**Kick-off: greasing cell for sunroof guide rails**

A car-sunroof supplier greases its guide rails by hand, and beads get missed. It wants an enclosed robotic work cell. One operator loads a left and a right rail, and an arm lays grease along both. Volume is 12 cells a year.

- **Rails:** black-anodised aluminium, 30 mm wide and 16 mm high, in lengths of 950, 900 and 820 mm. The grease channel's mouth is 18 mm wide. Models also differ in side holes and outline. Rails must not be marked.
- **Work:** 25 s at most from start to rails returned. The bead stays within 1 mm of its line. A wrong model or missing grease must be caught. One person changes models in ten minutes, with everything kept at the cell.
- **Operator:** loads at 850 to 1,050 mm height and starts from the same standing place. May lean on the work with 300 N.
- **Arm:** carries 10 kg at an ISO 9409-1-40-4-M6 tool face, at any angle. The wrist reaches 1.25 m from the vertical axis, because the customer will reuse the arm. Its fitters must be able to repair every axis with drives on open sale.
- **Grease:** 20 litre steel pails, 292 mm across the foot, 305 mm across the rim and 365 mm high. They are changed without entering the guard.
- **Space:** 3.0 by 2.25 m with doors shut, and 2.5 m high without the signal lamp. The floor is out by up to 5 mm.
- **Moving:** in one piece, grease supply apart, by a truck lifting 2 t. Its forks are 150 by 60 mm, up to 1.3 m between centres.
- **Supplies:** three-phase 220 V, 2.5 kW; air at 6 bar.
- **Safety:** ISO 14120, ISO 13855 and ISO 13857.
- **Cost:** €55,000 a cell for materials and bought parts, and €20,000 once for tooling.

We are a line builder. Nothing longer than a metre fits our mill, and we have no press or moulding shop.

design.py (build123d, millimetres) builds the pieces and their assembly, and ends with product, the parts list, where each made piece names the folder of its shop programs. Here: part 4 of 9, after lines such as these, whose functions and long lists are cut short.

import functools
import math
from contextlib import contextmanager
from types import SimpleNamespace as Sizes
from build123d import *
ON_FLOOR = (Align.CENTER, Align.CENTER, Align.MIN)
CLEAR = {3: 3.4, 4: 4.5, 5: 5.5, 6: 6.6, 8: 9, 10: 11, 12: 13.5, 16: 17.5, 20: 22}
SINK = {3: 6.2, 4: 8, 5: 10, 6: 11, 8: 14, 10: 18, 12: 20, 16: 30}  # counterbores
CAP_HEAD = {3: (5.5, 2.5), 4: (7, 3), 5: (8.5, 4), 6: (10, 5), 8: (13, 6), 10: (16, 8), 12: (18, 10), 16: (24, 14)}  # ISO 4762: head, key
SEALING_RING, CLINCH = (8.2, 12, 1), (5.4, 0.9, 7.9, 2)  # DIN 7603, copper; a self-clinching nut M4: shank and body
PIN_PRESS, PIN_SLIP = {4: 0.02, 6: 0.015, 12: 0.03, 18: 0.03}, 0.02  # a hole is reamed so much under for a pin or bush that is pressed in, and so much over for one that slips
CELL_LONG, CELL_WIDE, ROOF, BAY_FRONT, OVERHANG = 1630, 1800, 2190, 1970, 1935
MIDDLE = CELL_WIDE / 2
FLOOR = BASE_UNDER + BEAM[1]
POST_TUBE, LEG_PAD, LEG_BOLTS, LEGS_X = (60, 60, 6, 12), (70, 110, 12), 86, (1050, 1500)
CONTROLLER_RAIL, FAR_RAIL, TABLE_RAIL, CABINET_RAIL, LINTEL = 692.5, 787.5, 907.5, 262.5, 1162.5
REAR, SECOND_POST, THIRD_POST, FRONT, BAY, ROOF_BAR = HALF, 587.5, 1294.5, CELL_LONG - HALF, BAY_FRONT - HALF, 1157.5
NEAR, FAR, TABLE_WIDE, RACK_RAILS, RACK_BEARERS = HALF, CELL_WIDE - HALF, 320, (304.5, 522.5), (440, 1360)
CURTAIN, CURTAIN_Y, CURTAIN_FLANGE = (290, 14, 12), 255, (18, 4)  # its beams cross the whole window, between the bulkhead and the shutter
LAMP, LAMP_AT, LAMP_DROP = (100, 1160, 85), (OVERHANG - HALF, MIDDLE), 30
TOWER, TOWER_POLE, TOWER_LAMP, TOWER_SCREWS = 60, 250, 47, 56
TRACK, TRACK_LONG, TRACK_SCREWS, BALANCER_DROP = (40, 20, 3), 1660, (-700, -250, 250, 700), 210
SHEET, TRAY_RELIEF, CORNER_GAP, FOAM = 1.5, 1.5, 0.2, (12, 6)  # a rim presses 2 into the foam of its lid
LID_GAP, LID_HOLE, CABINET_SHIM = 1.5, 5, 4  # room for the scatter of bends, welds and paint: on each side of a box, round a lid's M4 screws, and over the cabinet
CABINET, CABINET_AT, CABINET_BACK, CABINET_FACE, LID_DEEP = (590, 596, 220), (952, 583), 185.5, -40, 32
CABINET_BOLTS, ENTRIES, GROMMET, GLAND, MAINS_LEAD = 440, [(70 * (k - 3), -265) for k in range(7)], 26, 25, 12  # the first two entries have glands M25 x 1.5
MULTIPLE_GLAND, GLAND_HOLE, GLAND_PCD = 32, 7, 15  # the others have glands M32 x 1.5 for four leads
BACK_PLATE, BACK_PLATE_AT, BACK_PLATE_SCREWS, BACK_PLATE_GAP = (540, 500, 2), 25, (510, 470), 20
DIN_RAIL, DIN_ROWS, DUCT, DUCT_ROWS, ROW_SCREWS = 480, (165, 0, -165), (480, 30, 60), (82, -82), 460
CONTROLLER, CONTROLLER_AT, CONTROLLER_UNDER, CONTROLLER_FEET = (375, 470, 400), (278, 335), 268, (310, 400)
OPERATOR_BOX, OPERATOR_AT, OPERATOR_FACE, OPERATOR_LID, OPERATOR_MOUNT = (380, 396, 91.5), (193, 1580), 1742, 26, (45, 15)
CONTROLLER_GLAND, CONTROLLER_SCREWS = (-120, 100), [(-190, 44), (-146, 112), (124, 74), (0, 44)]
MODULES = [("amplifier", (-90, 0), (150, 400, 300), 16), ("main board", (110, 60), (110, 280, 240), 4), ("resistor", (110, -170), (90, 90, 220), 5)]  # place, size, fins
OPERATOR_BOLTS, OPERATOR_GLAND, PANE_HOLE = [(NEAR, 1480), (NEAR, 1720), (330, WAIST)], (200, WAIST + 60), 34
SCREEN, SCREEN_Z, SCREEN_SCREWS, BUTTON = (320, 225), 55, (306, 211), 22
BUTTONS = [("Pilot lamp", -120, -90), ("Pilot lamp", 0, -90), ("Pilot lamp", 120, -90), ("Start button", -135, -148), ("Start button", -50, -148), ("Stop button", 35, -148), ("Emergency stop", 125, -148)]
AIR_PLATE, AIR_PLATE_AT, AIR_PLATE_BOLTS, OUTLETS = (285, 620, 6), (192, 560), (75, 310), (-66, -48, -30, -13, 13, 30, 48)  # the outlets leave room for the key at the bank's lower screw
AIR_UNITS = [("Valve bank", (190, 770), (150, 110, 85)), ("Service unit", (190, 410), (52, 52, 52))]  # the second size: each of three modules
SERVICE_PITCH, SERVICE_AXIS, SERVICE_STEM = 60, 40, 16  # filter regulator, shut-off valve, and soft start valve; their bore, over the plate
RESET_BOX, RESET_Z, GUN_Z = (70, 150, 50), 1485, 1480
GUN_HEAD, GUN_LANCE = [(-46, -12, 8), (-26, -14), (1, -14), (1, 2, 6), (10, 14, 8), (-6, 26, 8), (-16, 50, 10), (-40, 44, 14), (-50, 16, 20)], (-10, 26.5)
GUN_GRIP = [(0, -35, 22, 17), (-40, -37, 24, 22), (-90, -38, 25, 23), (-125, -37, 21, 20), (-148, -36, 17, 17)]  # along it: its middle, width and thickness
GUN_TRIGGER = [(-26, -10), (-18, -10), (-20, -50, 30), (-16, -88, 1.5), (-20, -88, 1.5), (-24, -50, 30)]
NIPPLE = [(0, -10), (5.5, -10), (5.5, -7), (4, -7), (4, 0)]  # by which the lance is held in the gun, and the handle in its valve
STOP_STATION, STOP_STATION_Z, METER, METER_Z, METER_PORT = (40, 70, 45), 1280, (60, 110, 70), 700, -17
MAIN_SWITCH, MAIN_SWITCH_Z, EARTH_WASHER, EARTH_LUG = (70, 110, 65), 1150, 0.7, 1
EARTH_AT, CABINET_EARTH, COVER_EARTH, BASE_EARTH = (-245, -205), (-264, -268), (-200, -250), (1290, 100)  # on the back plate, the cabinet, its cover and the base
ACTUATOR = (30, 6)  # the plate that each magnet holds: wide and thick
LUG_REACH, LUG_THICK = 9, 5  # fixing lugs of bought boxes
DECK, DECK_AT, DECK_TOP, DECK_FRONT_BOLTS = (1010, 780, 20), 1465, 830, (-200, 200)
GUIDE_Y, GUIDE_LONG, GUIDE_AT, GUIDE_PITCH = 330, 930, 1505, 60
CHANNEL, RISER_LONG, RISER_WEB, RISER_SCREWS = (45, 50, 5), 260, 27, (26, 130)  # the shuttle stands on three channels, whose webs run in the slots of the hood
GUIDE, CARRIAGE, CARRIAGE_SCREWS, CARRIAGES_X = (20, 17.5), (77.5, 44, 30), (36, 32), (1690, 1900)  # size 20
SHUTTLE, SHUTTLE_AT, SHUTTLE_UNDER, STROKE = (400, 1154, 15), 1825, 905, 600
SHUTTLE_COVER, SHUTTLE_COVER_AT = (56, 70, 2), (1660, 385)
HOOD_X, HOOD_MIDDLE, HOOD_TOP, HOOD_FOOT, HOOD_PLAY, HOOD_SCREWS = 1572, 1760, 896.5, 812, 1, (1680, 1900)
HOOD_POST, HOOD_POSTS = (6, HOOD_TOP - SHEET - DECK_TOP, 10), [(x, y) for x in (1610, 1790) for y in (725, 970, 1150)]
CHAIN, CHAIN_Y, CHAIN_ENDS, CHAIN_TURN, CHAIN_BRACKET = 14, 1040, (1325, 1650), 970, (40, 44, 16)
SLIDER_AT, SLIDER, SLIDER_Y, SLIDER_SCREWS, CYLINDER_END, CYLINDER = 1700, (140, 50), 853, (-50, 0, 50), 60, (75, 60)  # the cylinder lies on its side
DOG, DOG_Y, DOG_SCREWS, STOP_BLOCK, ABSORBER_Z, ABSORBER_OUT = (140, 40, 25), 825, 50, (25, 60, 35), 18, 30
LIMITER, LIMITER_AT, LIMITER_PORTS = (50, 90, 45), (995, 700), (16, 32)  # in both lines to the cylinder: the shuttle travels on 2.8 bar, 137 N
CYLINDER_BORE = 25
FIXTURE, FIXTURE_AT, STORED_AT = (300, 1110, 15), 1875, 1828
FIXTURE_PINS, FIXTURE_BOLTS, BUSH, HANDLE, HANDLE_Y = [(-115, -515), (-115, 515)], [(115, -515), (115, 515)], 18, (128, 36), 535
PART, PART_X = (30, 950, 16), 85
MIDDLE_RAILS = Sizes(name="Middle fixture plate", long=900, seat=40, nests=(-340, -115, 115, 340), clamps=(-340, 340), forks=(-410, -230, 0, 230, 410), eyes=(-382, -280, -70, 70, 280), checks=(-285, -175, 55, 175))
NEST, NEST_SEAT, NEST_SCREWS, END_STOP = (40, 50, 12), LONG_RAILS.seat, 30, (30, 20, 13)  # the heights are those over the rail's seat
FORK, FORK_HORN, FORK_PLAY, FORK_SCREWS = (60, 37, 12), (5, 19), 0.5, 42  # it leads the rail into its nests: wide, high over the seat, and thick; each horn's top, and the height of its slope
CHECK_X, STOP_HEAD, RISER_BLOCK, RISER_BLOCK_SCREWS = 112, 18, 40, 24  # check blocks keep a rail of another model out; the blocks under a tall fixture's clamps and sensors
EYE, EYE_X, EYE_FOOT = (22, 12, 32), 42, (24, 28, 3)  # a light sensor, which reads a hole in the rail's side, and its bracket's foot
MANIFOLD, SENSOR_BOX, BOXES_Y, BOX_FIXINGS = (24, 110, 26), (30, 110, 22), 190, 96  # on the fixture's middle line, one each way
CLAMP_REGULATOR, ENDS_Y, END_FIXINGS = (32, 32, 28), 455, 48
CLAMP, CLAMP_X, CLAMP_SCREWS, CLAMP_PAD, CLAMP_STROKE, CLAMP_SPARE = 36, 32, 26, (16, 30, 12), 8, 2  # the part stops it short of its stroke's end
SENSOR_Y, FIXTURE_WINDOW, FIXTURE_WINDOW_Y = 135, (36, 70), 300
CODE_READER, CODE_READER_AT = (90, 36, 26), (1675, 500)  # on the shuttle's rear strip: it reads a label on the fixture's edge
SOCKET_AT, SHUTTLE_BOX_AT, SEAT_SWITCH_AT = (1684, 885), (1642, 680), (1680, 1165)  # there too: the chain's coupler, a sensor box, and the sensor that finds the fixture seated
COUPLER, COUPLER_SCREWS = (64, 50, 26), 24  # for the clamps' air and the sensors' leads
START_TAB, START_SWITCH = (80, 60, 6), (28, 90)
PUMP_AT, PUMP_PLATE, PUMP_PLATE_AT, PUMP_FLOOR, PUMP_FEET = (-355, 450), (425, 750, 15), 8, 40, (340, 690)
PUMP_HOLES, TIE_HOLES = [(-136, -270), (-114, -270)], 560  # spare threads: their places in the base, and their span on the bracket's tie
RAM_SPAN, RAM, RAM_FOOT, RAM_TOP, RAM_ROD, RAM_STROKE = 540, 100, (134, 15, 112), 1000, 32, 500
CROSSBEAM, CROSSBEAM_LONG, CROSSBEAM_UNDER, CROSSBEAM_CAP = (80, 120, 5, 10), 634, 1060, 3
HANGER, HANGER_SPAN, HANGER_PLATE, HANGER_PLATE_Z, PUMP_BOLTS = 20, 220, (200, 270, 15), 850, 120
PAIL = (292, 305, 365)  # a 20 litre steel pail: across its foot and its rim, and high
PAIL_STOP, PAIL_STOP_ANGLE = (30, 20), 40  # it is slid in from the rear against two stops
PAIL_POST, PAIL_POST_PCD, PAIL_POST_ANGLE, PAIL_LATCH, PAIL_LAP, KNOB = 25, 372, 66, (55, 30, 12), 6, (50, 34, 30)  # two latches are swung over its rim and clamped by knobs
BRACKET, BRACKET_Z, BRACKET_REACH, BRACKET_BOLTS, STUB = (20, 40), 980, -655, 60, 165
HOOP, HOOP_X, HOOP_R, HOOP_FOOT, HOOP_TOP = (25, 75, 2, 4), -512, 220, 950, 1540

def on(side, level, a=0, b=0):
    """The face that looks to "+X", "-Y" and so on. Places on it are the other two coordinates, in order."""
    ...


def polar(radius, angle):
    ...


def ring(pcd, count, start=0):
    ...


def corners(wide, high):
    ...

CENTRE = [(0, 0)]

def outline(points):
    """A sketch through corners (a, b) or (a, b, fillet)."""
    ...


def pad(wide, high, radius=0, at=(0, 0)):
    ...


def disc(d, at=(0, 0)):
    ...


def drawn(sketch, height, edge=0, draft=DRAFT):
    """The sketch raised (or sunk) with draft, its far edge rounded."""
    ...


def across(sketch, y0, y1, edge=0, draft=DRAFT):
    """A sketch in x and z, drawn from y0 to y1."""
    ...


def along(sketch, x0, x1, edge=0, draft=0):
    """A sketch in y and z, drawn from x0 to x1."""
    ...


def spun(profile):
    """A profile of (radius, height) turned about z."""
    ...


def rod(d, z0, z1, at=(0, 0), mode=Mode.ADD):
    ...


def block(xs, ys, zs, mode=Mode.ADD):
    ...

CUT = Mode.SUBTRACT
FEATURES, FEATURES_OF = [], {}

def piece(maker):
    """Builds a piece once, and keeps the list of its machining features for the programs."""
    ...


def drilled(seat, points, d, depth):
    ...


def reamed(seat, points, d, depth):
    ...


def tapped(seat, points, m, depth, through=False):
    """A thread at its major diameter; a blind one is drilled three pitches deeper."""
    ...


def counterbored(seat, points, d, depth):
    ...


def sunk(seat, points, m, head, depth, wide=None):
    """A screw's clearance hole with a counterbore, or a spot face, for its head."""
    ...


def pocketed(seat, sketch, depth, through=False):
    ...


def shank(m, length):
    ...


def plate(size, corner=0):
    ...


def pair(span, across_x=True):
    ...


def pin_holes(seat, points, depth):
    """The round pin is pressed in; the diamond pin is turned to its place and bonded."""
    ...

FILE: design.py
@piece
def make_spring_balancer():
    """It hangs along +z from its strap. Its rope pays out as the arm draws the hoses, but is drawn wound in"""
    with BuildPart() as balancer:
        plate((66, 20, 3), 4)
        drilled(on("+Z", 3), pair(50), CLEAR[6], 3)
        rod(14, 3, 30)
        add(across(disc(34, (0, 44)), -4, 4, draft=0))  # swivel eye
        rod(8, 56, 80)
        add(Pos(0, 0, 120) * Rot(90, 0, 0) * spun([(0, -24), (42, -24, 10), (42, 24, 10), (0, 24)]))
        add(Pos(0, 0, 150) * spun([(0, 0), (20, 0), (9, 36), (0, 36)]))
        rod(12, 186, BALANCER_DROP)
    return balancer.part

@piece
def make_lamp_housing():
    """It hangs along +z from two brackets."""
    wide, long, high = LAMP
    with BuildPart() as lamp:
        add(Pos(0, 0, LAMP_DROP) * drawn(pad(wide, long, 8), 22, draft=0))
        for y in (-0.4 * long, 0, 0.4 * long):  # clips
            block((-wide / 2 - 2, wide / 2 + 2), (y - 10, y + 10), (LAMP_DROP - 2, LAMP_DROP + 22))
            for side in (1, -1):  # they hook over the diffuser's rim
                block((side * wide / 2, side * (wide / 2 + 2)), (y - 10, y + 10), (LAMP_DROP + 22, LAMP_DROP + 27))
                block((side * (wide / 2 - 2), side * wide / 2), (y - 10, y + 10), (LAMP_DROP + 25, LAMP_DROP + 27))
        for side in (1, -1):
            block((-15, 15), (side * (long / 2 - 6), side * (long / 2 - 2)), (0, LAMP_DROP))
            block((-15, 15), (side * (long / 2 - 6), side * (long / 2 + 26)), (0, LUG_THICK))
        drilled(on("+Z", LUG_THICK), pair(long + 28, False), CLEAR[6], LUG_THICK)
    return lamp.part


@piece
def make_lamp_diffuser():
    wide, long, high = LAMP
    with BuildPart() as diffuser:
        plate((wide, long, 3), 8)
        add(drawn(pad(wide - 5, long - 5, 8), high - 22, 5, 2))
        add(drawn(pad(wide - 9, long - 9, 6), high - 24, 3, 2), mode=CUT)
    return diffuser.part


@piece
def make_tower_pole():
    with BuildPart() as pole:
        plate((TOWER_SCREWS + 16, 40, LUG_THICK), 12)
        add(spun([(6, 0), (14, 0), (14, 30), (10, 34), (10, TOWER_POLE - 34), (TOWER / 2, TOWER_POLE - 16), (TOWER / 2, TOWER_POLE), (6, TOWER_POLE)]))
        rod(12, 0, LUG_THICK, mode=CUT)
        drilled(on("+Z", LUG_THICK), pair(TOWER_SCREWS), CLEAR[6], LUG_THICK)
    return pole.part


@piece
def make_tower_lamp(high):
    with BuildPart() as lamp:
        rod(TOWER, 0, high)
        chamfer(lamp.edges().filter_by(GeomType.CIRCLE), 2)
    return lamp.part


# ======== Cabinets and controls
def tray(wide, high, deep, start=None):
    """Sheet folded up on four sides, open to +z, or on three if it starts at an x of its own. The corners of boxes and lids are welded shut; the beads aren't drawn"""
    bend = 2 * SHEET

    def section(span):
        with BuildSketch() as u:
            add(outline([(-span / 2, deep), (-span / 2, 0, bend), (span / 2, 0, bend), (span / 2, deep)]))
            add(outline([(SHEET - span / 2, deep), (SHEET - span / 2, SHEET, SHEET), (span / 2 - SHEET, SHEET, SHEET), (span / 2 - SHEET, deep)]), mode=CUT)
        return u.sketch

    a, b, relief, short = wide / 2 - bend - TRAY_RELIEF, high / 2 - bend - TRAY_RELIEF, bend + TRAY_RELIEF, SHEET + CORNER_GAP
    add(across(section(wide), -b, b, draft=0))
    add(along(section(high), -a, a))
    for s in (1, -1):  # over the relief each wall runs on to its corner
        block((s * wide / 2, s * (wide / 2 - SHEET)), (short - high / 2, high / 2 - short), (relief, deep))
        block((short - wide / 2, wide / 2 - short), (s * high / 2, s * (high / 2 - SHEET)), (relief, deep))
    if start:
        block((-wide, start), (-high, high), (0, deep), CUT)
    FEATURES.append(Sizes(kind="tray", wide=wide, high=high, deep=deep, start=start))


def lid_size(box, deep):
    return box[0] + 2 * (SHEET + LID_GAP), box[1] + 2 * (SHEET + LID_GAP), deep


LID_SCREW_IN = 7  # from a lid's rim
CABINET_LID, OPERATOR_FRONT = lid_size(CABINET, LID_DEEP), lid_size(OPERATOR_BOX, OPERATOR_LID)


def lid_screws(box):
    return [(s * (box[1] / 2 - 60), 0) for s in (1, -1)]


def side_holes(box, size, z, d):
    for side, way in (("+X", 1), ("-X", -1)):
        drilled(on(side, way * size[0] / 2, 0, z), lid_screws(box), d, SHEET)


@piece
def make_cabinet():
    inside = on("+Z", SHEET)
    with BuildPart() as box:
        tray(*CABINET)
        drilled(inside.offset(0, 0, BACK_PLATE_AT), corners(*BACK_PLATE_SCREWS), CLEAR[6], SHEET)
        drilled(inside, ENTRIES[:2], GLAND + 0.2, SHEET)
        drilled(inside, ENTRIES[2:], MULTIPLE_GLAND + 0.2, SHEET)
        drilled(inside, [CABINET_EARTH], CLEAR[6], SHEET)
        side_holes(CABINET, CABINET, CABINET_BACK - CABINET_FACE - LID_DEEP + LID_SCREW_IN, CLINCH[0])
        for side, way in (("+Y", 1), ("-Y", -1)):
            drilled(on(side, way * CABINET[1] / 2, 0, CABINET_BACK - NEAR), pair(CABINET_BOLTS), CLEAR[6], SHEET)
    return box.part


@piece
def make_cabinet_cover():
    with BuildPart() as cover:
        tray(*CABINET_LID)
        side_holes(CABINET, CABINET_LID, LID_DEEP - LID_SCREW_IN, LID_HOLE)
    return cover.part


@piece
def make_lid_seal(lid):
    """Drawn free, from its face."""
    wide, high = lid[0] - 2 * SHEET, lid[1] - 2 * SHEET
    with BuildPart() as seal:
        add(drawn(pad(wide, high), FOAM[1], SHEET, 0))
        extrude(pad(wide - 2 * FOAM[0], high - 2 * FOAM[0]), amount=FOAM[1], mode=CUT)
    return seal.part


@piece
def make_weld_stud():
    with BuildPart() as stud:
        add(spun([(0, 0), (3, 0), (3, 11.6), (2.6, 12), (0, 12)]))
    return stud.part


ROW_POINTS = [(x, row) for row in DIN_ROWS + DUCT_ROWS for x, _ in pair(ROW_SCREWS)]


@piece
def make_back_plate():
    top = on("+Z", BACK_PLATE[2])
    with BuildPart() as back:
        plate(BACK_PLATE, 5)
        drilled(top, [*corners(*BACK_PLATE_SCREWS), EARTH_AT], CLEAR[6], BACK_PLATE[2])
        drilled(top, ROW_POINTS, CLINCH[0], BACK_PLATE[2])
    return back.part


@piece
def make_clinch_nut():
    with BuildPart() as nut:
        rod(CLINCH[0], -CLINCH[1], 0)
        rod(CLINCH[2], 0, CLINCH[3])
        rod(4, -CLINCH[1], CLINCH[3], mode=CUT)
    return nut.part


@piece
def make_cable_gland_body(m, lead, places):
    """Its seal is drawn tightened on the leads."""
    with BuildPart() as gland:
        with BuildSketch():
            RegularPolygon(m / 2 + 2.5, 6, major_radius=False)
        extrude(amount=7)
        add(spun([(0, -9), (m / 2, -9), (m / 2, 10), (m / 2 + 2.5, 10), (m / 2 + 2.5, 30, 7), (0, 30)]))
        for at in places:
            rod(lead, -9, 30, at, CUT)
    return gland.part


@piece
def make_cable_gland_nut(m):
    with BuildPart() as nut:
        with BuildSketch():
            RegularPolygon(m / 2 + 3.5, 6, major_radius=False)
            Circle(m / 2, mode=CUT)
        extrude(amount=6)
    return nut.part


@piece
def make_earth_lock_washer():
    with BuildPart() as washer:
        extrude(outline([polar(5.5 - 0.9 * (k % 2), 15 * k) for k in range(24)]), amount=EARTH_WASHER)
        rod(6.4, 0, EARTH_WASHER, mode=CUT)
    return washer.part


@piece
def make_earth_lug():
    with BuildPart() as lug:
        rod(11, 0, EARTH_LUG)
        block((-2.5, 2.5), (0, 12), (0, EARTH_LUG))
        add(across(disc(5, (0, 2.5)), 10, 20, draft=0))  # crimped barrel
        rod(6.4, 0, EARTH_LUG, mode=CUT)
    return lug.part


@piece
def make_din_rail():
    hat = [(17.5, 7.5), (12.5, 7.5), (12.5, 1), (-12.5, 1), (-12.5, 7.5), (-17.5, 7.5), (-17.5, 6.5), (-13.5, 6.5), (-13.5, 0), (13.5, 0), (13.5, 6.5), (17.5, 6.5)]  # EN 60715, 35 x 7.5
    with BuildPart() as rail:
        add(along(outline(hat), -DIN_RAIL / 2, DIN_RAIL / 2))
        drilled(on("+Z", 1), pair(ROW_SCREWS), CLEAR[4], 1)
    return rail.part


@piece
def make_wire_duct():
    long, wide, high = DUCT
    with BuildPart() as duct:
        plate(DUCT)
        block((-long / 2, long / 2), (1.5 - wide / 2, wide / 2 - 1.5), (1.5, high), CUT)
        with Locations([(30 * k, 0, 12) for k in range(-7, 8)]):
            Box(10, wide, high, align=ON_FLOOR, mode=CUT)
        drilled(on("+Z", 1.5), pair(ROW_SCREWS), CLEAR[4], 1.5)
    return duct.part


@piece
def make_din_device(size):
    wide, high, deep = size
    side = [(high / 2, 3), (high / 2, 0.7 * deep), (high / 2 - 16, 0.7 * deep), (high / 2 - 16, deep)]
    hook = [(17.5, 7.5), (17.5, 6.5), (16.9, 6.5), (17.7, 3), (19, 3), (19, 20), (21, 20), (21, 3)]  # sprung, with a lead-in
    foot = [(-y, z) for y, z in hook[::-1]] + hook
    poles = max(round(wide / 18), 2)
    with BuildPart() as device:
        add(along(outline(side + [(-y, z) for y, z in side[::-1]] + foot), -wide / 2, wide / 2))
        with Locations([((k + 0.5 - poles / 2) * wide / poles, s * (high / 2 - 8), 0.7 * deep) for k in range(poles) for s in (1, -1)]):
            Box(6, 6, 8, mode=CUT)  # terminals
    return device.part


@piece
def make_grommet():
    r = GROMMET / 2
    with BuildPart() as grommet:
        add(spun([(r - 3, -2), (r + 1.5, -2), (r + 1.5, 0), (r, 0), (r, SHEET), (r + 3, SHEET), (r + 3, SHEET + 2), (r - 3, SHEET + 2)]))
    return grommet.part


def in_operator_box(points):
    return [(y - OPERATOR_AT[0], z - OPERATOR_AT[1]) for y, z in points]


@piece
def make_operator_mount():
    border, thick = OPERATOR_MOUNT
    with BuildPart() as mount:
        plate((*OPERATOR_BOX[:2], thick), 3)
        pocketed(on("+Z", thick), pad(OPERATOR_BOX[0] - 2 * border, OPERATOR_BOX[1] - 2 * border, 12), thick, through=True)
        drilled(on("+Z", thick), in_operator_box(OPERATOR_BOLTS), CLEAR[6], thick)
    return mount.part


@piece
def make_operator_box():
    with BuildPart() as box:
        tray(*OPERATOR_BOX)
        drilled(on("+Z", SHEET), in_operator_box(OPERATOR_BOLTS), CLEAR[6], SHEET)
        drilled(on("+Z", SHEET), in_operator_box([OPERATOR_GLAND]), GROMMET, SHEET)
        side_holes(OPERATOR_BOX, OPERATOR_BOX, OPERATOR_FACE - CELL_LONG - OPERATOR_MOUNT[1] - OPERATOR_LID + LID_SCREW_IN, CLINCH[0])
    return box.part


@piece
def make_operator_front():
    """Seen from inside, so x runs against the cell's y."""
    inside = on("+Z", SHEET)
    with BuildPart() as front:
        tray(*OPERATOR_FRONT)
        pocketed(inside.offset(0, 0, SCREEN_Z), pad(SCREEN[0] - 28, SCREEN[1] - 28, 2), SHEET, through=True)
        drilled(inside.offset(0, 0, SCREEN_Z), corners(*SCREEN_SCREWS), CLEAR[4], SHEET)
        drilled(inside, [(-y, z) for _, y, z in BUTTONS], BUTTON + 0.3, SHEET)
        side_holes(OPERATOR_BOX, OPERATOR_FRONT, OPERATOR_LID - LID_SCREW_IN, LID_HOLE)
    return front.part


@piece
def make_touch_panel_bezel():
    with BuildPart() as bezel:
        plate((*SCREEN, 8), 6)
        add(drawn(pad(SCREEN[0] - 30, SCREEN[1] - 30, 3), -45, draft=0))
        block((12 - SCREEN[0] / 2, SCREEN[0] / 2 - 12), (12 - SCREEN[1] / 2, SCREEN[1] / 2 - 12), (6, 8), CUT)
        tapped(on("-Z", 0), corners(*SCREEN_SCREWS), 4, 5, through=True)
    return bezel.part


@piece
def make_touch_panel_screen():
    with BuildPart() as screen:
        plate((SCREEN[0] - 27, SCREEN[1] - 27, 1.5))
    return screen.part


@piece
def make_push_button(head, high):
    with BuildPart() as button:
        add(spun([(0, -45), (10, -45), (10, -16), (BUTTON / 2, -16), (BUTTON / 2, 0), (14.5, 0), (14.5, 8), (11, 8), (11, high - 9), (head / 2, high - 8), (head / 2, high - 3), (head / 2 - 4, high), (0, high)]))
    return button.part


@piece
def make_button_nut():
    with BuildPart() as nut:
        extrude(outline(ring(30, 12)), amount=7)
        rod(BUTTON, 0, 7, mode=CUT)
    return nut.part


@piece
def make_stop_collar():
    with BuildPart() as collar:
        rod(60, 0, 1.5)
        rod(BUTTON + 0.3, 0, 1.5, mode=CUT)
    return collar.part


def module_screws(size):
    return pair(size[1] - 40, False)


MODULE_SCREWS = [(x + a, y + b) for _, (x, y), size, _ in MODULES for a, b in module_screws(size)]


@piece
def make_controller_cabinet():
    deep, wide, high = CONTROLLER
    foot = FLOOR + POST_TUBE[1] - CONTROLLER_UNDER
    with BuildPart() as cabinet:
        plate(CONTROLLER, 3)
        block((2 - deep / 2, deep / 2 - 2), (2 - wide / 2, wide / 2 - 2), (2, high - 2), CUT)
        for y in (-wide / 2, wide / 2):  # grips
            add(across(pad(26, 120, 10, (70 - deep / 2, 175)), y - 1.5, y + 1.5, draft=0), mode=CUT)
        for k in range(6):  # louvres at the back
            block((-deep / 2, 2 - deep / 2), (-150, 150), (200 + 25 * k, 210 + 25 * k), CUT)
        add(across(disc(34, CONTROLLER_GLAND), wide / 2, wide / 2 + 24, draft=0))  # gland of the arm's cable
        tapped(on("+X", deep / 2), CONTROLLER_SCREWS, 4, 2, through=True)
        drilled(on("-Z", 0), MODULE_SCREWS, CLEAR[5], 2)
        for x, y in corners(*CONTROLLER_FEET):
            rod(30, foot, 0, (x, y))
            block((x - 15, x + 15), (y, y * 1.2), (foot, foot + LUG_THICK))
        drilled(on("+Z", foot + LUG_THICK), corners(CONTROLLER_FEET[0], CONTROLLER_FEET[1] + 56), CLEAR[6], LUG_THICK)
    return cabinet.part


@piece
def make_controller_switches():
    with BuildPart() as switches:
        for y, z, d in ((-170, 150, 56), (-170, 80, 46), (150, 60, 40), (90, 60, 40)):  # breaker, mode switch, two sockets
            add(along(disc(d, (y, z)), CONTROLLER[0] / 2, CONTROLLER[0] / 2 + 26, 4))
        block((CONTROLLER[0] / 2, CONTROLLER[0] / 2 + 1), (-200, 180), (36, 82))
        block((CONTROLLER[0] / 2, CONTROLLER[0] / 2 + 1), (-200, -140), (36, 182))
        drilled(on("+X", CONTROLLER[0] / 2 + 1), CONTROLLER_SCREWS, CLEAR[4], 1)
    return switches.part


@piece
def make_controller_module(size, fins):
    with BuildPart() as module:
        plate(size)
        with Locations([(0, (k + 0.5 - fins / 2) * size[1] / fins, size[2]) for k in range(fins)]):
            Box(size[0], size[1] / fins / 2, size[2], mode=CUT)
        tapped(on("-Z", 0), module_screws(size), 5, 10)
    return module.part


def lugs(size):
    return pair(size[1] + 2 * LUG_REACH, False)


def lugged_box(size):
    add(drawn(pad(size[0], size[1], 4), size[2], 2, 0))
    plate((22, size[1] + 4 * LUG_REACH, LUG_THICK), 4)
    drilled(on("+Z", LUG_THICK), lugs(size), CLEAR[6], LUG_THICK)


@piece
def make_light_curtain():
    """Drawn from the screws in its flange; its lens looks to +y."""
    (long, wide, high), (flange, thick) = CURTAIN, CURTAIN_FLANGE
    face = flange / 2 + wide
    with BuildPart() as stick:
        plate((long, flange, thick))
        block((-long / 2, long / 2), (flange / 2, face), (0, high))
        block((5 - long / 2, long / 2 - 5), (face - 1, face), (3, high - 3), CUT)
        drilled(on("+Z", thick), pair(LINTEL - TABLE_RAIL), CLEAR[6], thick)
    return stick.part


@piece
def make_reset_box():
    with BuildPart() as box:
        lugged_box(RESET_BOX)
        for y in (-35, 35):
            rod(29, RESET_BOX[2], RESET_BOX[2] + 8, (0, y))
    return box.part


@piece
def make_stop_station():
    with BuildPart() as box:
        lugged_box(STOP_STATION)
        tapped(on("+Z", STOP_STATION[2]), CENTRE, 20, 12)
    return box.part


@piece
def make_stop_mushroom():
    with BuildPart() as button:
        add(spun([(0, -10), (10, -10), (10, 0), (14, 0), (14, 8), (11, 8), (11, 20), (20, 21), (20, 26), (16, 29), (0, 29)]))
    return button.part


@piece
def make_grease_meter():
    with BuildPart() as meter:
        lugged_box(METER)
        add(across(disc(20, (METER_PORT, METER[2] / 2)), -METER[1] / 2 - 12, METER[1] / 2 + 12, draft=0))  # ports, G1/4
        add(across(disc(7, (METER_PORT, METER[2] / 2)), -METER[1], METER[1], draft=0), mode=CUT)
        rod(28, METER[2], METER[2] + 30)  # pressure switch
    return meter.part


@piece
def make_main_switch():
    top = MAIN_SWITCH[2]
    with BuildPart() as switch:
        lugged_box(MAIN_SWITCH)
        rod(56, top, top + 8)
        add(Pos(0, 0, top + 8) * drawn(pad(12, 54, 5), 18, 2, 0))  # handle
    return switch.part


@piece
def make_door_switch(size):
    with BuildPart() as switch:
        lugged_box(size)
        block((0, size[3]), (2 - size[1] / 2, size[1] / 2 - 2), (ACTUATOR[1], size[2] - 2))  # the magnet, against which the actuator shuts
    return switch.part


@piece
def make_door_actuator(size):
    wide, thick = ACTUATOR
    with BuildPart() as actuator:
        plate((wide, size[1] + 4 * LUG_REACH, thick), 4)
        drilled(on("+Z", thick), lugs(size), CLEAR[6], thick)
    return actuator.part


@piece
def make_blow_gun():
    """It hangs by its head on a pin of its holder."""
    with BuildPart() as gun:
        plate((22, 50 + 4 * LUG_REACH, LUG_THICK), 10)
        drilled(on("+Z", LUG_THICK), lugs((30, 50)), CLEAR[6], LUG_THICK)
        add(Pos(0, 14, 0) * spun([(0, 0), (8, 0), (5, 8), (5, 40), (8, 40), (8, 45, 2), (0, 45)]))
        add(Pos(0, 0, 16) * drawn(outline(GUN_HEAD), 21, 5, 0))
        for y, x, wide, thick in GUN_GRIP:
            with BuildSketch(Plane.XZ.offset(-y)), Locations((x, 26)):
                Ellipse(wide / 2, thick / 2)
        loft()
        add(across(disc(12, (-36, 26)), -140, -165, 1, 0))  # coupling
        add(Pos(0, 0, 20) * drawn(outline(GUN_TRIGGER), 12, 1, 0))
        add(on("-Y", GUN_HEAD[1][1], *GUN_LANCE).place() * spun([*NIPPLE, (0, 0)]), mode=CUT)
    return gun.part


@piece
def make_gun_lance():
    with BuildPart() as lance:
        add(spun([*NIPPLE, (7, 0), (7, 8), (4, 12), (4, 128), (5.5, 130), (5.5, 142), (3, 150), (0, 150)]))
    return lance.part


AIR_LUGS = [lugs(AIR_UNITS[0][2]), corners(SERVICE_PITCH, 90)]


@piece
def make_air_plate():
    top = on("+Z", AIR_PLATE[2], -AIR_PLATE_AT[0], -AIR_PLATE_AT[1])
    with BuildPart() as back:
        plate(AIR_PLATE, 6)
        drilled(top, [(y, z) for y in AIR_PLATE_BOLTS for z in RACK_RAILS], CLEAR[6], AIR_PLATE[2])
        for (_, at, _), points in zip(AIR_UNITS, AIR_LUGS):
            tapped(top.offset(0, *at), points, 6, AIR_PLATE[2], through=True)
    return back.part


@piece
def make_valve_bank():
    wide, high, deep = size = AIR_UNITS[0][2]
    with BuildPart() as bank:
        lugged_box(size)
        for x in OUTLETS:
            block((x + 8.5, x + 9.5), (-high / 2, high / 2), (deep - 25, deep), CUT)
            add(Pos(x, 20, deep) * drawn(pad(13, 44, 2), 14, 1, 0))  # coil
            rod(6, deep, deep + 4, (x, -25))  # manual override
            add(across(disc(12, (x, 60)), -high / 2, -high / 2 - 14, draft=0))
    return bank.part


@piece
def make_service_body():
    """Three modules, joined by two wall brackets."""
    wide, high, deep = AIR_UNITS[1][2]
    with BuildPart() as service:
        with Locations([(SERVICE_PITCH * k, 0, SERVICE_AXIS - deep / 2) for k in (-1, 0, 1)]):
            add(drawn(pad(wide, high, 7), deep, 3, 0))
        for x, _ in pair(SERVICE_PITCH):
            block((x - 5, x + 5), (-20, 20), (0, SERVICE_AXIS + 20))
            extrude(pad(18, 108, 4, (x, 0)), amount=LUG_THICK)
        drilled(on("+Z", LUG_THICK), AIR_LUGS[1], CLEAR[6], LUG_THICK)
        add(along(disc(26, (0, SERVICE_AXIS)), -SERVICE_PITCH - wide / 2 - 6, SERVICE_PITCH + wide / 2 + 6))  # ports, G1/2
        add(Pos(-SERVICE_PITCH, 0, SERVICE_AXIS + deep / 2) * spun([(0, 0), (7, 0), (7, 5), (20, 5), (20, 20), (18, 20), (18, 18), (0, 18)]))  # gauge
        add(on("+Y", high / 2, 0, SERVICE_AXIS).place() * spun([(0, 0), (7, 0), (7, 10), (15, 10), (15, 72, 3), (6, 72), (6, 84), (0, 84)]))  # pressure switch
        add([across(disc(SERVICE_STEM, (x, SERVICE_AXIS)), -high, high, draft=0) for x, _ in pair(2 * SERVICE_PITCH)], mode=CUT)
        add(Pos(0, 0, SERVICE_AXIS + deep / 2) * spun([*NIPPLE, (0, 0)]), mode=CUT)
    return service.part


@piece
def make_service_filter():
    """The regulator's knob above the first module and the filter's bowl under it, on one stem."""
    r = AIR_UNITS[1][2][1] / 2
    bowl = [(0, -116), (4, -116), (4, -108), (6, -108), (6, -98), (21, -98, 14), (21, -22), (23, -22), (23, 0), (SERVICE_STEM / 2, 0)]
    knob = [(SERVICE_STEM / 2, 0), (17, 0), (17, 18), (23, 18), (23, 24), (21, 24), (20, 62, 5), (0, 62)]
    with BuildPart() as regulator:
        add(spun([(a, h - r, *edge) for a, h, *edge in bowl] + [(a, h + r, *edge) for a, h, *edge in knob]))
    return regulator.part


@piece
def make_service_start_valve():
    """The coil above the third module and the silencer under it, on the spool's sleeve."""
    r = AIR_UNITS[1][2][1] / 2
    silencer = [(0, -76), (14, -76, 5), (14, -14), (12, -14), (12, 0), (SERVICE_STEM / 2, 0)]
    coil = [(SERVICE_STEM / 2, 0), (16, 0), (16, 78, 3), (6, 78), (6, 86), (0, 86)]
    with BuildPart() as valve:
        add(spun([(a, h - r, *edge) for a, h, *edge in silencer] + [(a, h + r, *edge) for a, h, *edge in coil]))
    return valve.part


@piece
def make_service_handle():
    with BuildPart() as handle:
        add(spun([*NIPPLE, (8, 0), (8, 6), (15, 6), (13, 22, 3), (0, 22)]))
    return handle.part


# ======== Shuttle
GUIDE_HOLES = [(GUIDE_PITCH * (k - 7.5), 0) for k in range(16)]
CYLINDER_X = (SLIDER_AT - STROKE - SLIDER[0] / 2 - 2, SLIDER_AT + SLIDER[0] / 2 + 2)  # between its end caps
CYLINDER_BOLTS = [(x, SLIDER_Y - MIDDLE + y) for x in (CYLINDER_X[0] - CYLINDER_END / 2, CYLINDER_X[1] + CYLINDER_END / 2) for y in (16, 63)]
STOPS_X = [SLIDER_AT - STROKE - DOG[0] / 2 - ABSORBER_OUT - STOP_BLOCK[0] / 2, SLIDER_AT + DOG[0] / 2 + ABSORBER_OUT + STOP_BLOCK[0] / 2]
LEG_POINTS = [(x, s * GUIDE_Y + y) for x in LEGS_X for s in (-1, 1) for _, y in pair(LEG_BOLTS, False)]
RISER_AT, YOKE_SCREWS = sum(CARRIAGES_X) / 2, (RISER_SCREWS[0], 110)
WEBS = [(RISER_AT, s * GUIDE_Y + RISER_WEB, RISER_LONG) for s in (-1, 1)] + [(SLIDER_AT, SLIDER_Y - MIDDLE, SLIDER[0])]  # each channel's middle, the back of its web, and its length
CARRIAGE_POINTS = [(RISER_WEB + b, x - RISER_AT + a) for x in CARRIAGES_X for a, b in corners(*CARRIAGE_SCREWS)]  # on a riser
DOG_POINTS, SLIDER_UP = [(SLIDER_Y - DOG_Y, x) for x, _ in pair(DOG_SCREWS)], 16  # on the yoke; the slider's screws, over its middle
CHANNEL_POINTS = [(x + a, web - RISER_WEB + b) for (x, web, _), size in zip(WEBS, (RISER_SCREWS, RISER_SCREWS, YOKE_SCREWS)) for b, a in corners(*size)]  # on the shuttle
CHAIN_SCREWS, HOOD_SCREW_Z = pair(CHAIN_BRACKET[1] - 12, False), DECK_TOP - DECK[2] / 2
SHUTTLE_FITTINGS = [("Code reader", (*CODE_READER_AT, 0), pair(CODE_READER[0] - 14), 10, 20), ("Fixture coupler", (*SOCKET_AT, 0), pair(COUPLER_SCREWS), COUPLER[2] - 6, 30),
                    ("Sensor box", (*SHUTTLE_BOX_AT, 0), pair(BOX_FIXINGS, False), 10, 20), ("Seating sensor", (*SEAT_SWITCH_AT, 180), CENTRE, NEST_SEAT - 1, 20)]  # place; its screws, their seat and length


@piece
def make_deck():
    top = on("+Z", DECK[2], -DECK_AT)
    with BuildPart() as deck:
        plate(DECK, 8)
        sunk(top, LEG_POINTS, 8, 9, DECK[2])
        drilled(top, [(BAY, y) for y in DECK_FRONT_BOLTS], CLEAR[6], DECK[2])
        tapped(top, [(GUIDE_AT + x, s * GUIDE_Y) for s in (-1, 1) for x, _ in GUIDE_HOLES], 5, DECK[2], through=True)
        tapped(top, CYLINDER_BOLTS, 6, DECK[2], through=True)
        tapped(top, [(x, DOG_Y - MIDDLE + y) for x in STOPS_X for _, y in pair(40, False)], 8, DECK[2], through=True)
        tapped(top.offset(0, 0, -MIDDLE), HOOD_POSTS, 6, DECK[2], through=True)
        tapped(top.offset(0, LIMITER_AT[0], LIMITER_AT[1] - MIDDLE), lugs(LIMITER), 6, DECK[2], through=True)
        tapped(top.offset(0, CHAIN_ENDS[0], CHAIN_Y - MIDDLE), CHAIN_SCREWS, 4, DECK[2], through=True)
        for side, s in (("+Y", 1), ("-Y", -1)):
            tapped(on(side, s * DECK[1] / 2, -DECK_AT, DECK[2] / 2), [(x, 0) for x in HOOD_SCREWS], 4, 10)
    return deck.part


def channel(long, below, m, above):
    """Along z, with its upper flange at +x. The screws of the lower flange go in through holes in the upper."""
    high, wide, wall = CHANNEL
    block((-high / 2, high / 2), (0, wide), (-long / 2, long / 2))
    block((wall - high / 2, high / 2 - wall), (wall, wide), (-long / 2, long / 2), CUT)
    drilled(on("-X", -high / 2), below, CLEAR[m], wall)
    drilled(on("+X", high / 2), below, math.ceil(CAP_HEAD[m][0] + 0.5), wall)
    tapped(on("+X", high / 2, RISER_WEB), corners(*above), 5, wall, through=True)


@piece
def make_riser():
    with BuildPart() as riser:
        channel(RISER_LONG, CARRIAGE_POINTS, 5, RISER_SCREWS)
    return riser.part


@piece
def make_yoke():
    with BuildPart() as yoke:
        channel(SLIDER[0], DOG_POINTS, 8, YOKE_SCREWS)
        drilled(on("-Y", 0, SLIDER_UP - CHANNEL[0] / 2), [(0, x) for x in SLIDER_SCREWS], CLEAR[6], CHANNEL[2])
    return yoke.part


@piece
def make_slide_hood():
    """Drawn upside down. Its slots are too narrow for a finger, and open to the rear, so that it slides on."""
    wide, high, inside = 2 * (BAY_FRONT + SHEET - HOOD_MIDDLE), DECK[1] + 2 * SHEET, on("+Z", SHEET, -HOOD_MIDDLE)
    with BuildPart() as hood:
        tray(wide, high, HOOD_TOP - HOOD_FOOT, HOOD_X - HOOD_MIDDLE)
        for x, web, long in WEBS:
            pocketed(inside.offset(0, HOOD_X, CHANNEL[2] / 2 - web), pad(2 * (x + long / 2 + 10 - HOOD_X), CHANNEL[2] + 2 * HOOD_PLAY, 3), SHEET, through=True)
        drilled(inside, [(x, MIDDLE - y) for x, y in HOOD_POSTS], CLEAR[6], SHEET)
        for side, s in (("+Y", 1), ("-Y", -1)):
            drilled(on(side, s * high / 2, -HOOD_MIDDLE, HOOD_TOP - HOOD_SCREW_Z), [(x, 0) for x in HOOD_SCREWS], CLEAR[4], SHEET)
    return hood.part


@piece
def make_chain_bracket():
    long, wide, high = CHAIN_BRACKET
    with BuildPart() as bracket:
        plate((long, wide, 4), 4)
        plate((long, CHAIN + 8, high), 2)
        add(along(disc(CHAIN, (0, high / 2)), -long, long), mode=CUT)
        drilled(on("+Z", 4), CHAIN_SCREWS, CLEAR[4], 4)
    return bracket.part


def guide_section(play):
    w, n, h = GUIDE[0] / 2 + play, 7.3 + play, GUIDE[1]
    side = [(w, -play), (w, 0.45 * h), (n, 0.58 * h), (n, 0.68 * h), (w, 0.8 * h), (w, h + play)]
    return outline(side + [(-y, z) for y, z in side[::-1]])


@piece
def make_guide_rail():
    with BuildPart() as rail:
        add(along(guide_section(0), -GUIDE_LONG / 2, GUIDE_LONG / 2))
        sunk(on("+Z", GUIDE[1]), GUIDE_HOLES, 5, 8.5, GUIDE[1])
    return rail.part


@piece
def make_guide_carriage():
    long, wide, high = CARRIAGE
    with BuildPart() as carriage:
        block((-25, 25), (-wide / 2, wide / 2), (4.6, high))
        block((-long / 2, long / 2), (1 - wide / 2, wide / 2 - 1), (4.6, high - 1.5))
        add(along(guide_section(0.15), -long, long), mode=CUT)
        tapped(on("+Z", high), corners(*CARRIAGE_SCREWS), 5, 7)
    return carriage.part


@piece
def make_rodless_cylinder_barrel():
    """Drawn on the deck; its slider is at -y."""
    (x0, x1), (deep, high), face = CYLINDER_X, CYLINDER, SLIDER_Y - MIDDLE
    with BuildPart() as barrel:
        add(along(pad(56, 56, 6, (face + deep - 30, high / 2)), x0, x1))
        add(along(disc(CYLINDER_BORE, (face + deep - 28, high / 2)), x0, x1), mode=CUT)
        block((x0, x1), (face + 15, face + deep - 30), (high / 2 - 4.2, high / 2 + 4.2), CUT)
        for a, b in ((x0 - CYLINDER_END, x0), (x1, x1 + CYLINDER_END)):
            block((a, b), (face + 4, face + deep), (0, high))
        drilled(on("+Z", high), CYLINDER_BOLTS, 7, high)  # ISO 273 coarse, as they lie 800 apart
        counterbored(on("+Z", high), CYLINDER_BOLTS, SINK[6] + 1, 7)
    return barrel.part


@piece
def make_rodless_cylinder_slider():
    """Drawn from the middle of its face, which looks to -y."""
    (long, wide), deep = SLIDER, CYLINDER[0]
    with BuildPart() as slider:
        block((-long / 2, long / 2), (0, deep - 58.2), (-wide / 2, wide / 2))
        block((-40, 40), (15, deep - 30), (-4, 4))
        add(along(disc(CYLINDER_BORE - 0.2, (deep - 28, 0)), -long / 2, long / 2))
        tapped(on("-Y", 0), [(x, SLIDER_UP) for x in SLIDER_SCREWS], 6, 11)
    return slider.part


@piece
def make_pressure_limiter():
    deep, wide, high = LIMITER
    with BuildPart() as limiter:
        lugged_box(LIMITER)
        for s in (1, -1):
            rod(24, high, high + 12, (0, s * wide / 4))  # the sealed cap of each line's regulator
            add([along(disc(12, (s * y, CYLINDER[1] / 2)), -deep / 2 - 6, 0) for y in LIMITER_PORTS])
    return limiter.part


@piece
def make_stop_block():
    with BuildPart() as stop:
        plate(STOP_BLOCK)
        drilled(on("+Z", STOP_BLOCK[2]), pair(40, False), CLEAR[8], STOP_BLOCK[2])
        tapped(on("+X", STOP_BLOCK[0] / 2), [(0, ABSORBER_Z)], 14, STOP_BLOCK[0], through=True)
    return stop.part


@piece
def make_shock_absorber():
    """Drawn pressed in, from its nose."""
    with BuildPart() as absorber:
        rod(11, 0, 8)
        rod(14, 8, 80)
        with BuildSketch(Plane.XY.offset(ABSORBER_OUT + STOP_BLOCK[0])):
            RegularPolygon(9.5, 6, major_radius=False)
        extrude(amount=6)
    return absorber.part


@piece
def make_stop_dog():
    with BuildPart() as dog:
        plate(DOG)
        tapped(on("+Z", DOG[2]), pair(DOG_SCREWS), 8, DOG[2], through=True)
    return dog.part


@piece
def make_shuttle_plate():
    thick = SHUTTLE[2]
    top = on("+Z", thick, -SHUTTLE_AT)
    with BuildPart() as shuttle:
        plate(SHUTTLE, 3)
        sunk(top, CHANNEL_POINTS, 5, 6, thick)
        tapped(top.offset(0, CHAIN_ENDS[1], CHAIN_Y - MIDDLE), CHAIN_SCREWS, 4, thick, through=True)
        tapped(top.offset(0, SHUTTLE_COVER_AT[0], SHUTTLE_COVER_AT[1] - MIDDLE), pair(SHUTTLE_COVER[1] - 16, False), 4, thick, through=True)
        pin_holes(top.offset(0, FIXTURE_AT), FIXTURE_PINS, thick)
        for _, (x, y, _), points, _, _ in SHUTTLE_FITTINGS:
            tapped(top.offset(0, x, y - MIDDLE), points, 4, thick, through=True)
        tapped(top.offset(0, FIXTURE_AT), FIXTURE_BOLTS, 8, thick, through=True)
    return shuttle.part


@piece
def make_shuttle_cover():
    with BuildPart() as cover:
        plate(SHUTTLE_COVER, 8)
        drilled(on("+Z", SHUTTLE_COVER[2]), pair(SHUTTLE_COVER[1] - 16, False), CLEAR[4], SHUTTLE_COVER[2])
    return cover.part


# ======== Fixture
def both_sides(points):
    return [(s * x, s * y) for s in (1, -1) for x, y in points]


NEST_X, EYE_SCREW, TALL_SEAT = PART_X + PART[0] / 2 + 12 - NEST[0] / 2, CLAMP_SCREWS / 2, MIDDLE_RAILS.seat


def risers_of(model):
    """The blocks under a tall fixture's clamps and light sensors."""
    return ([(CLAMP_X, y) for y in model.clamps] + [(EYE_X, y) for y in model.eyes]) * (model.seat > NEST_SEAT)


def under_screws(model):
    risers = [(x + d, y) for x, y in risers_of(model) for d, _ in pair(RISER_BLOCK_SCREWS)]
    return both_sides([(PART_X + d, y) for y in model.forks for d, _ in pair(FORK_SCREWS)] + risers)


def nest_screws(model):
    return [(PART_X + 1, y + d) for y in model.nests for _, d in pair(NEST_SCREWS, False)]

def stop_at(model):
    return PART_X, (model.long + END_STOP[1]) / 2


@piece
def make_fixture_plate(model):
    thick = FIXTURE[2]
    top, under = on("+Z", thick), on("-Z", 0)
    low = [(CLAMP_X, y + d) for y in model.clamps for _, d in pair(CLAMP_SCREWS, False)] + [(PART_X + 26, SENSOR_Y)] + [(EYE_X, y + EYE_SCREW) for y in model.eyes]
    units = [(COUPLER_SCREWS / 2, 0), *[(0, BOXES_Y + d) for _, d in pair(BOX_FIXINGS, False)]]
    with BuildPart() as fixture:
        plate(FIXTURE, 12)
        for side in (1, -1):
            if model.seat == NEST_SEAT:
                pocketed(under.offset(0, 0, side * FIXTURE_WINDOW_Y), pad(*FIXTURE_WINDOW, 14), thick, through=True)
            pocketed(under.offset(0, 0, side * (HANDLE_Y - 24)), pad(HANDLE[0] + 10, 22, 10.5), thick, through=True)
        reamed(top, FIXTURE_PINS, BUSH - PIN_PRESS[BUSH], thick)
        drilled(top, FIXTURE_BOLTS, CLEAR[8], thick)
        tapped(top, both_sides(nest_screws(model) + [stop_at(model)] + [(CHECK_X, y) for y in model.checks]), 5, thick, through=True)
        tapped(top, both_sides(units + low * (model.seat == NEST_SEAT)) + [(d, ENDS_Y) for d, _ in pair(END_FIXINGS)], 4, thick, through=True)
        sunk(under, [(x, s * HANDLE_Y) for s in (1, -1) for x, _ in pair(HANDLE[0])] + under_screws(model), 6, 6.5, thick)
    return fixture.part


@piece
def make_nest(seat):
    high = seat + NEST[2]
    with BuildPart() as nest:
        plate((*NEST[:2], high))
        pocketed(on("+Z", high, PART_X + PART[0] / 2 - NEST_X - 20), pad(40, NEST[1] + 24, 7), NEST[2])
        sunk(on("+Z", seat, PART_X + 1 - NEST_X), pair(NEST_SCREWS, False), 5, 6, seat)
    return nest.part


@piece
def make_end_stop(seat):
    high = seat + END_STOP[2]
    with BuildPart() as stop:
        plate((*END_STOP[:2], high))
        sunk(on("+Z", high), CENTRE, 5, STOP_HEAD, high)
    return stop.part


@piece
def make_loading_fork(seat):
    """Drawn flat; it stands on its edge at y = 0, and its horns lead the rail down into the nests."""
    (wide, high, thick), (tip, slope), gap = FORK, FORK_HORN, PART[0] / 2 + FORK_PLAY
    side = [(wide / 2, 0), (wide / 2, seat + high, 2), (wide / 2 - tip, seat + high, 2), (gap, seat + high - slope, 8), (gap, seat - 3, 2.5)]
    with BuildPart() as fork:
        extrude(outline(side + [(-x, *rest) for x, *rest in side[::-1]]), amount=thick)
        tapped(on("-Y", 0), [(x, thick / 2) for x, _ in pair(FORK_SCREWS)], 6, 12)
    return fork.part


@piece
def make_clamp_riser():
    high = TALL_SEAT - NEST_SEAT
    with BuildPart() as riser:
        plate((RISER_BLOCK, RISER_BLOCK, high), 4)
        tapped(on("+Z", high), pair(CLAMP_SCREWS, False), 4, 12)
        tapped(on("-Z", 0), pair(RISER_BLOCK_SCREWS), 6, 12)
    return riser.part


@piece
def make_light_sensor():
    """On its bracket. Its lens looks to +x, and its lead leaves behind."""
    (wide, long, thick), back, top = EYE_FOOT, -EYE[1] / 2 - EYE_FOOT[2], NEST_SEAT + EYE[2]
    with BuildPart() as sensor:
        add(along(outline([(back, 0), (back + long, 0), (back + long, thick), (back + thick + 1, thick, 1), (back + thick + 1, top - 2), (back, top - 2)]), -wide / 2, wide / 2))
        drilled(on("+Z", thick), [(0, EYE_SCREW)], CLEAR[4], thick)
        add(Pos(0, 0, NEST_SEAT) * drawn(pad(*EYE[:2], 1.5), EYE[2], 1, 0))
        add(along(disc(8, (0, NEST_SEAT + 8)), 0, EYE[0] / 2 + 2))
        rod(5, top, top + 3, (-4, 0))  # its trimmer
    return sensor.part


def ported_block(size, ports, port):
    """A bar along y on two screws, with that many plugs or push-in fittings on its top."""
    with BuildPart() as bar:
        add(drawn(pad(*size[:2], 3), size[2], 1.5, 0))
        sunk(on("+Z", size[2]), pair(BOX_FIXINGS, False), 4, size[2] - 10, size[2])
        with Locations([(0, (k - (ports - 1) / 2) * (BOX_FIXINGS - 26) / (ports - 1), size[2]) for k in range(ports)]):
            add(spun(port))
    return bar.part


@piece
def make_air_manifold():
    return ported_block(MANIFOLD, 4, [(0, 0), (7, 0), (7, 8), (5, 8), (5, 14), (7, 14), (7, 20), (3, 20), (3, 26), (0, 26)])  # a throttle for each pair of outlets


@piece
def make_sensor_box():
    return ported_block(SENSOR_BOX, 6, [(0, 0), (5.5, 0), (5.5, 10), (4.5, 10), (4.5, 24), (3, 30), (0, 30)])


@piece
def make_clamp_regulator():
    wide, long, high = CLAMP_REGULATOR
    with BuildPart() as regulator:
        plate((END_FIXINGS + 12, long, 4), 4)
        drilled(on("+Z", 4), pair(END_FIXINGS), CLEAR[4], 4)
        add(drawn(pad(wide, long - 2, 3), high, 1.5, 0))
        add(spun([(0, high), (10, high), (10, high + 6), (14, high + 6), (13, high + 25, 3), (0, high + 25)]))  # knob
        add(across(disc(24, (0, 16.5)), 0, long / 2 + 12, 1.5, 0))  # gauge
    return regulator.part


@piece
def make_code_reader():
    with BuildPart() as reader:
        add(drawn(pad(*CODE_READER[:2], 4), CODE_READER[2], 2, 0))
        sunk(on("+Z", CODE_READER[2]), pair(CODE_READER[0] - 14), 4, CODE_READER[2] - 10, CODE_READER[2])
        add(Pos(0, 0, CODE_READER[2]) * spun([(0, 0), (9, 0), (9, 10), (7, 10), (7, 22, 2), (0, 22)]))  # plug
    return reader.part


@piece
def make_clamp_pad():
    with BuildPart() as jaw:
        plate(CLAMP_PAD)
        sunk(on("+Z", CLAMP_PAD[2]), CENTRE, 4, 6, CLAMP_PAD[2])
    return jaw.part


@piece
def make_clamp_cylinder_body():
    with BuildPart() as body:
        add(along(pad(CLAMP, CLAMP, 4, (0, CLAMP / 2)), -CLAMP / 2, CLAMP / 2))
        add(along(disc(20, (0, CLAMP / 2)), -CLAMP_STROKE - 2, 4 + CLAMP_SPARE), mode=CUT)
        add(along(disc(10.1, (0, CLAMP / 2)), 0, CLAMP), mode=CUT)
        drilled(on("+Z", CLAMP), pair(CLAMP_SCREWS, False), CLEAR[4], CLAMP)
        add(Pos(-10, 0, CLAMP) * spun([(0, 0), (5, 0), (5, 9), (3, 9), (3, 13), (4.5, 13), (4.5, 17), (0, 17)]))  # throttle
        block((-2, 16), (-3, 3), (CLAMP, CLAMP + 4))  # end sensor
    return body.part


@piece
def make_clamp_cylinder_rod():
    tip = CLAMP / 2 + CLAMP_STROKE
    with BuildPart() as piston:
        add(along(disc(19.9, (0, CLAMP / 2)), -2, 4))
        add(along(disc(10, (0, CLAMP / 2)), 0, tip))
        tapped(on("+X", tip), [(0, CLAMP / 2)], 4, 9)
    return piston.part


@piece
def make_seating_sensor():
    with BuildPart() as sensor:
        add(drawn(pad(48, 18, 3, (-16, 0)), NEST_SEAT - 1, 1, 0))
        drilled(on("+Z", NEST_SEAT - 1), CENTRE, CLEAR[4], NEST_SEAT - 1)
    return sensor.part


@piece
def make_fixture_coupler():
    with BuildPart() as coupler:
        add(drawn(pad(*COUPLER[:2], 4), COUPLER[2], 2, 0))
        sunk(on("+Z", COUPLER[2]), pair(COUPLER_SCREWS), 4, 6, COUPLER[2])
    return coupler.part


@piece
def make_locating_bush():
    with BuildPart() as bush:
        add(spun([(6.02, 0), (BUSH / 2, 0), (BUSH / 2, FIXTURE[2]), (16, FIXTURE[2]), (16, FIXTURE[2] + 5), (6.02, FIXTURE[2] + 5)]))
    return bush.part


@piece
def make_sunroof_rail():
    wide, long, high = PART
    side = [(wide / 2, 0), (wide / 2, high), (wide / 2 - 6, high), (wide / 2 - 6, high - 2), (wide / 2 - 2, high - 2), (wide / 2 - 2, 2)]
    with BuildPart() as rail:
        add(across(outline(side + [(-x, z) for x, z in side[::-1]]), -long / 2, long / 2, draft=0))
    return rail.part


@piece
def make_start_tab():
    top = on("+Z", START_TAB[2])
    with BuildPart() as tab:
        plate(START_TAB, 10)
        drilled(top, [(-24, -16), (-24, 16)], CLEAR[6], START_TAB[2])
        drilled(top, [(22, 0)], CLEAR[8], START_TAB[2])
    return tab.part


@piece
def make_start_switch():
    with BuildPart() as switch:
        add(spun([(0, 0), (START_SWITCH[0] / 2, 0), (START_SWITCH[0] / 2, START_SWITCH[1], 5), (0, START_SWITCH[1])]))
        tapped(on("-Z", 0), CENTRE, 8, 16)
    return switch.part


# ======== Ram pump, about its middle on the floor
RAM_POINTS = pair(RAM_SPAN, False)
RAM_BOLTS = [(a, y + b) for _, y in RAM_POINTS for a, b in corners(RAM_FOOT[2], RAM_FOOT[2])]
PISTON_Z, HANGER_LONG = RAM_TOP - 60 - RAM_STROKE, CROSSBEAM_UNDER - HANGER_PLATE_Z - HANGER_PLATE[2]
ARM_LONG, ARM_Y = PUMP_AT[0] + RAM / 2 - BRACKET_REACH, (RAM_SPAN + RAM + BRACKET[0]) / 2
HOOP_LEG = HOOP_TOP - HOOP[0] / 2 - HOOP_R - HOOP_FOOT
PAIL_STOPS = [polar((PAIL[0] + PAIL_STOP[0]) / 2, s * PAIL_STOP_ANGLE) for s in (1, -1)]
PAIL_POSTS, PAIL_POST_LONG = ring(PAIL_POST_PCD, 2, PAIL_POST_ANGLE), PAIL[2] + 2


@piece
def make_pump_base():
    top = on("+Z", PUMP_PLATE[2])
    with BuildPart() as base:
        plate(PUMP_PLATE, 12)
        tapped(top.offset(0, -PUMP_PLATE_AT), RAM_BOLTS, 10, PUMP_PLATE[2], through=True)
        tapped(top, corners(*PUMP_FEET), 12, PUMP_PLATE[2], through=True)
        tapped(top.offset(0, -PUMP_PLATE_AT), PAIL_STOPS + PUMP_HOLES, 8, PUMP_PLATE[2], through=True)
        drilled(top.offset(0, -PUMP_PLATE_AT), PAIL_POSTS, CLEAR[10], PUMP_PLATE[2])
    return base.part


@piece
def make_pail_stop():
    d, high = PAIL_STOP
    with BuildPart() as stop:
        rod(d, 0, high)
        drilled(on("+Z", high), CENTRE, CLEAR[8], high)
    return stop.part


@piece
def make_pail_post():
    with BuildPart() as post:
        rod(PAIL_POST, 0, PAIL_POST_LONG)
        tapped(on("+Z", PAIL_POST_LONG), CENTRE, 10, 22)
        tapped(on("-Z", 0), CENTRE, 10, 22)
    return post.part


@piece
def make_pail_latch():
    """Its nose, at -x, lies over the rim and clear of the folded wiper."""
    long, wide, thick = PAIL_LATCH
    with BuildPart() as latch:
        extrude(pad(long, wide, 6, (long / 2 - (PAIL_POST_PCD - PAIL[1]) / 2 - PAIL_LAP, 0)), amount=thick)
        drilled(on("+Z", thick), CENTRE, CLEAR[10], thick)
    return latch.part


@piece
def make_star_knob():
    """Its plastic grip and its steel stud are drawn as one"""
    d, high, thread = KNOB
    with BuildPart() as knob:
        add(spun([*shank(10, thread), (9, 0), (9, high / 2), (d / 2, high / 2 + 3), (d / 2, high, 3), (0, high)]))
        for at in ring(d + 6, 7):
            rod(15, 0, high, at, CUT)
    return knob.part
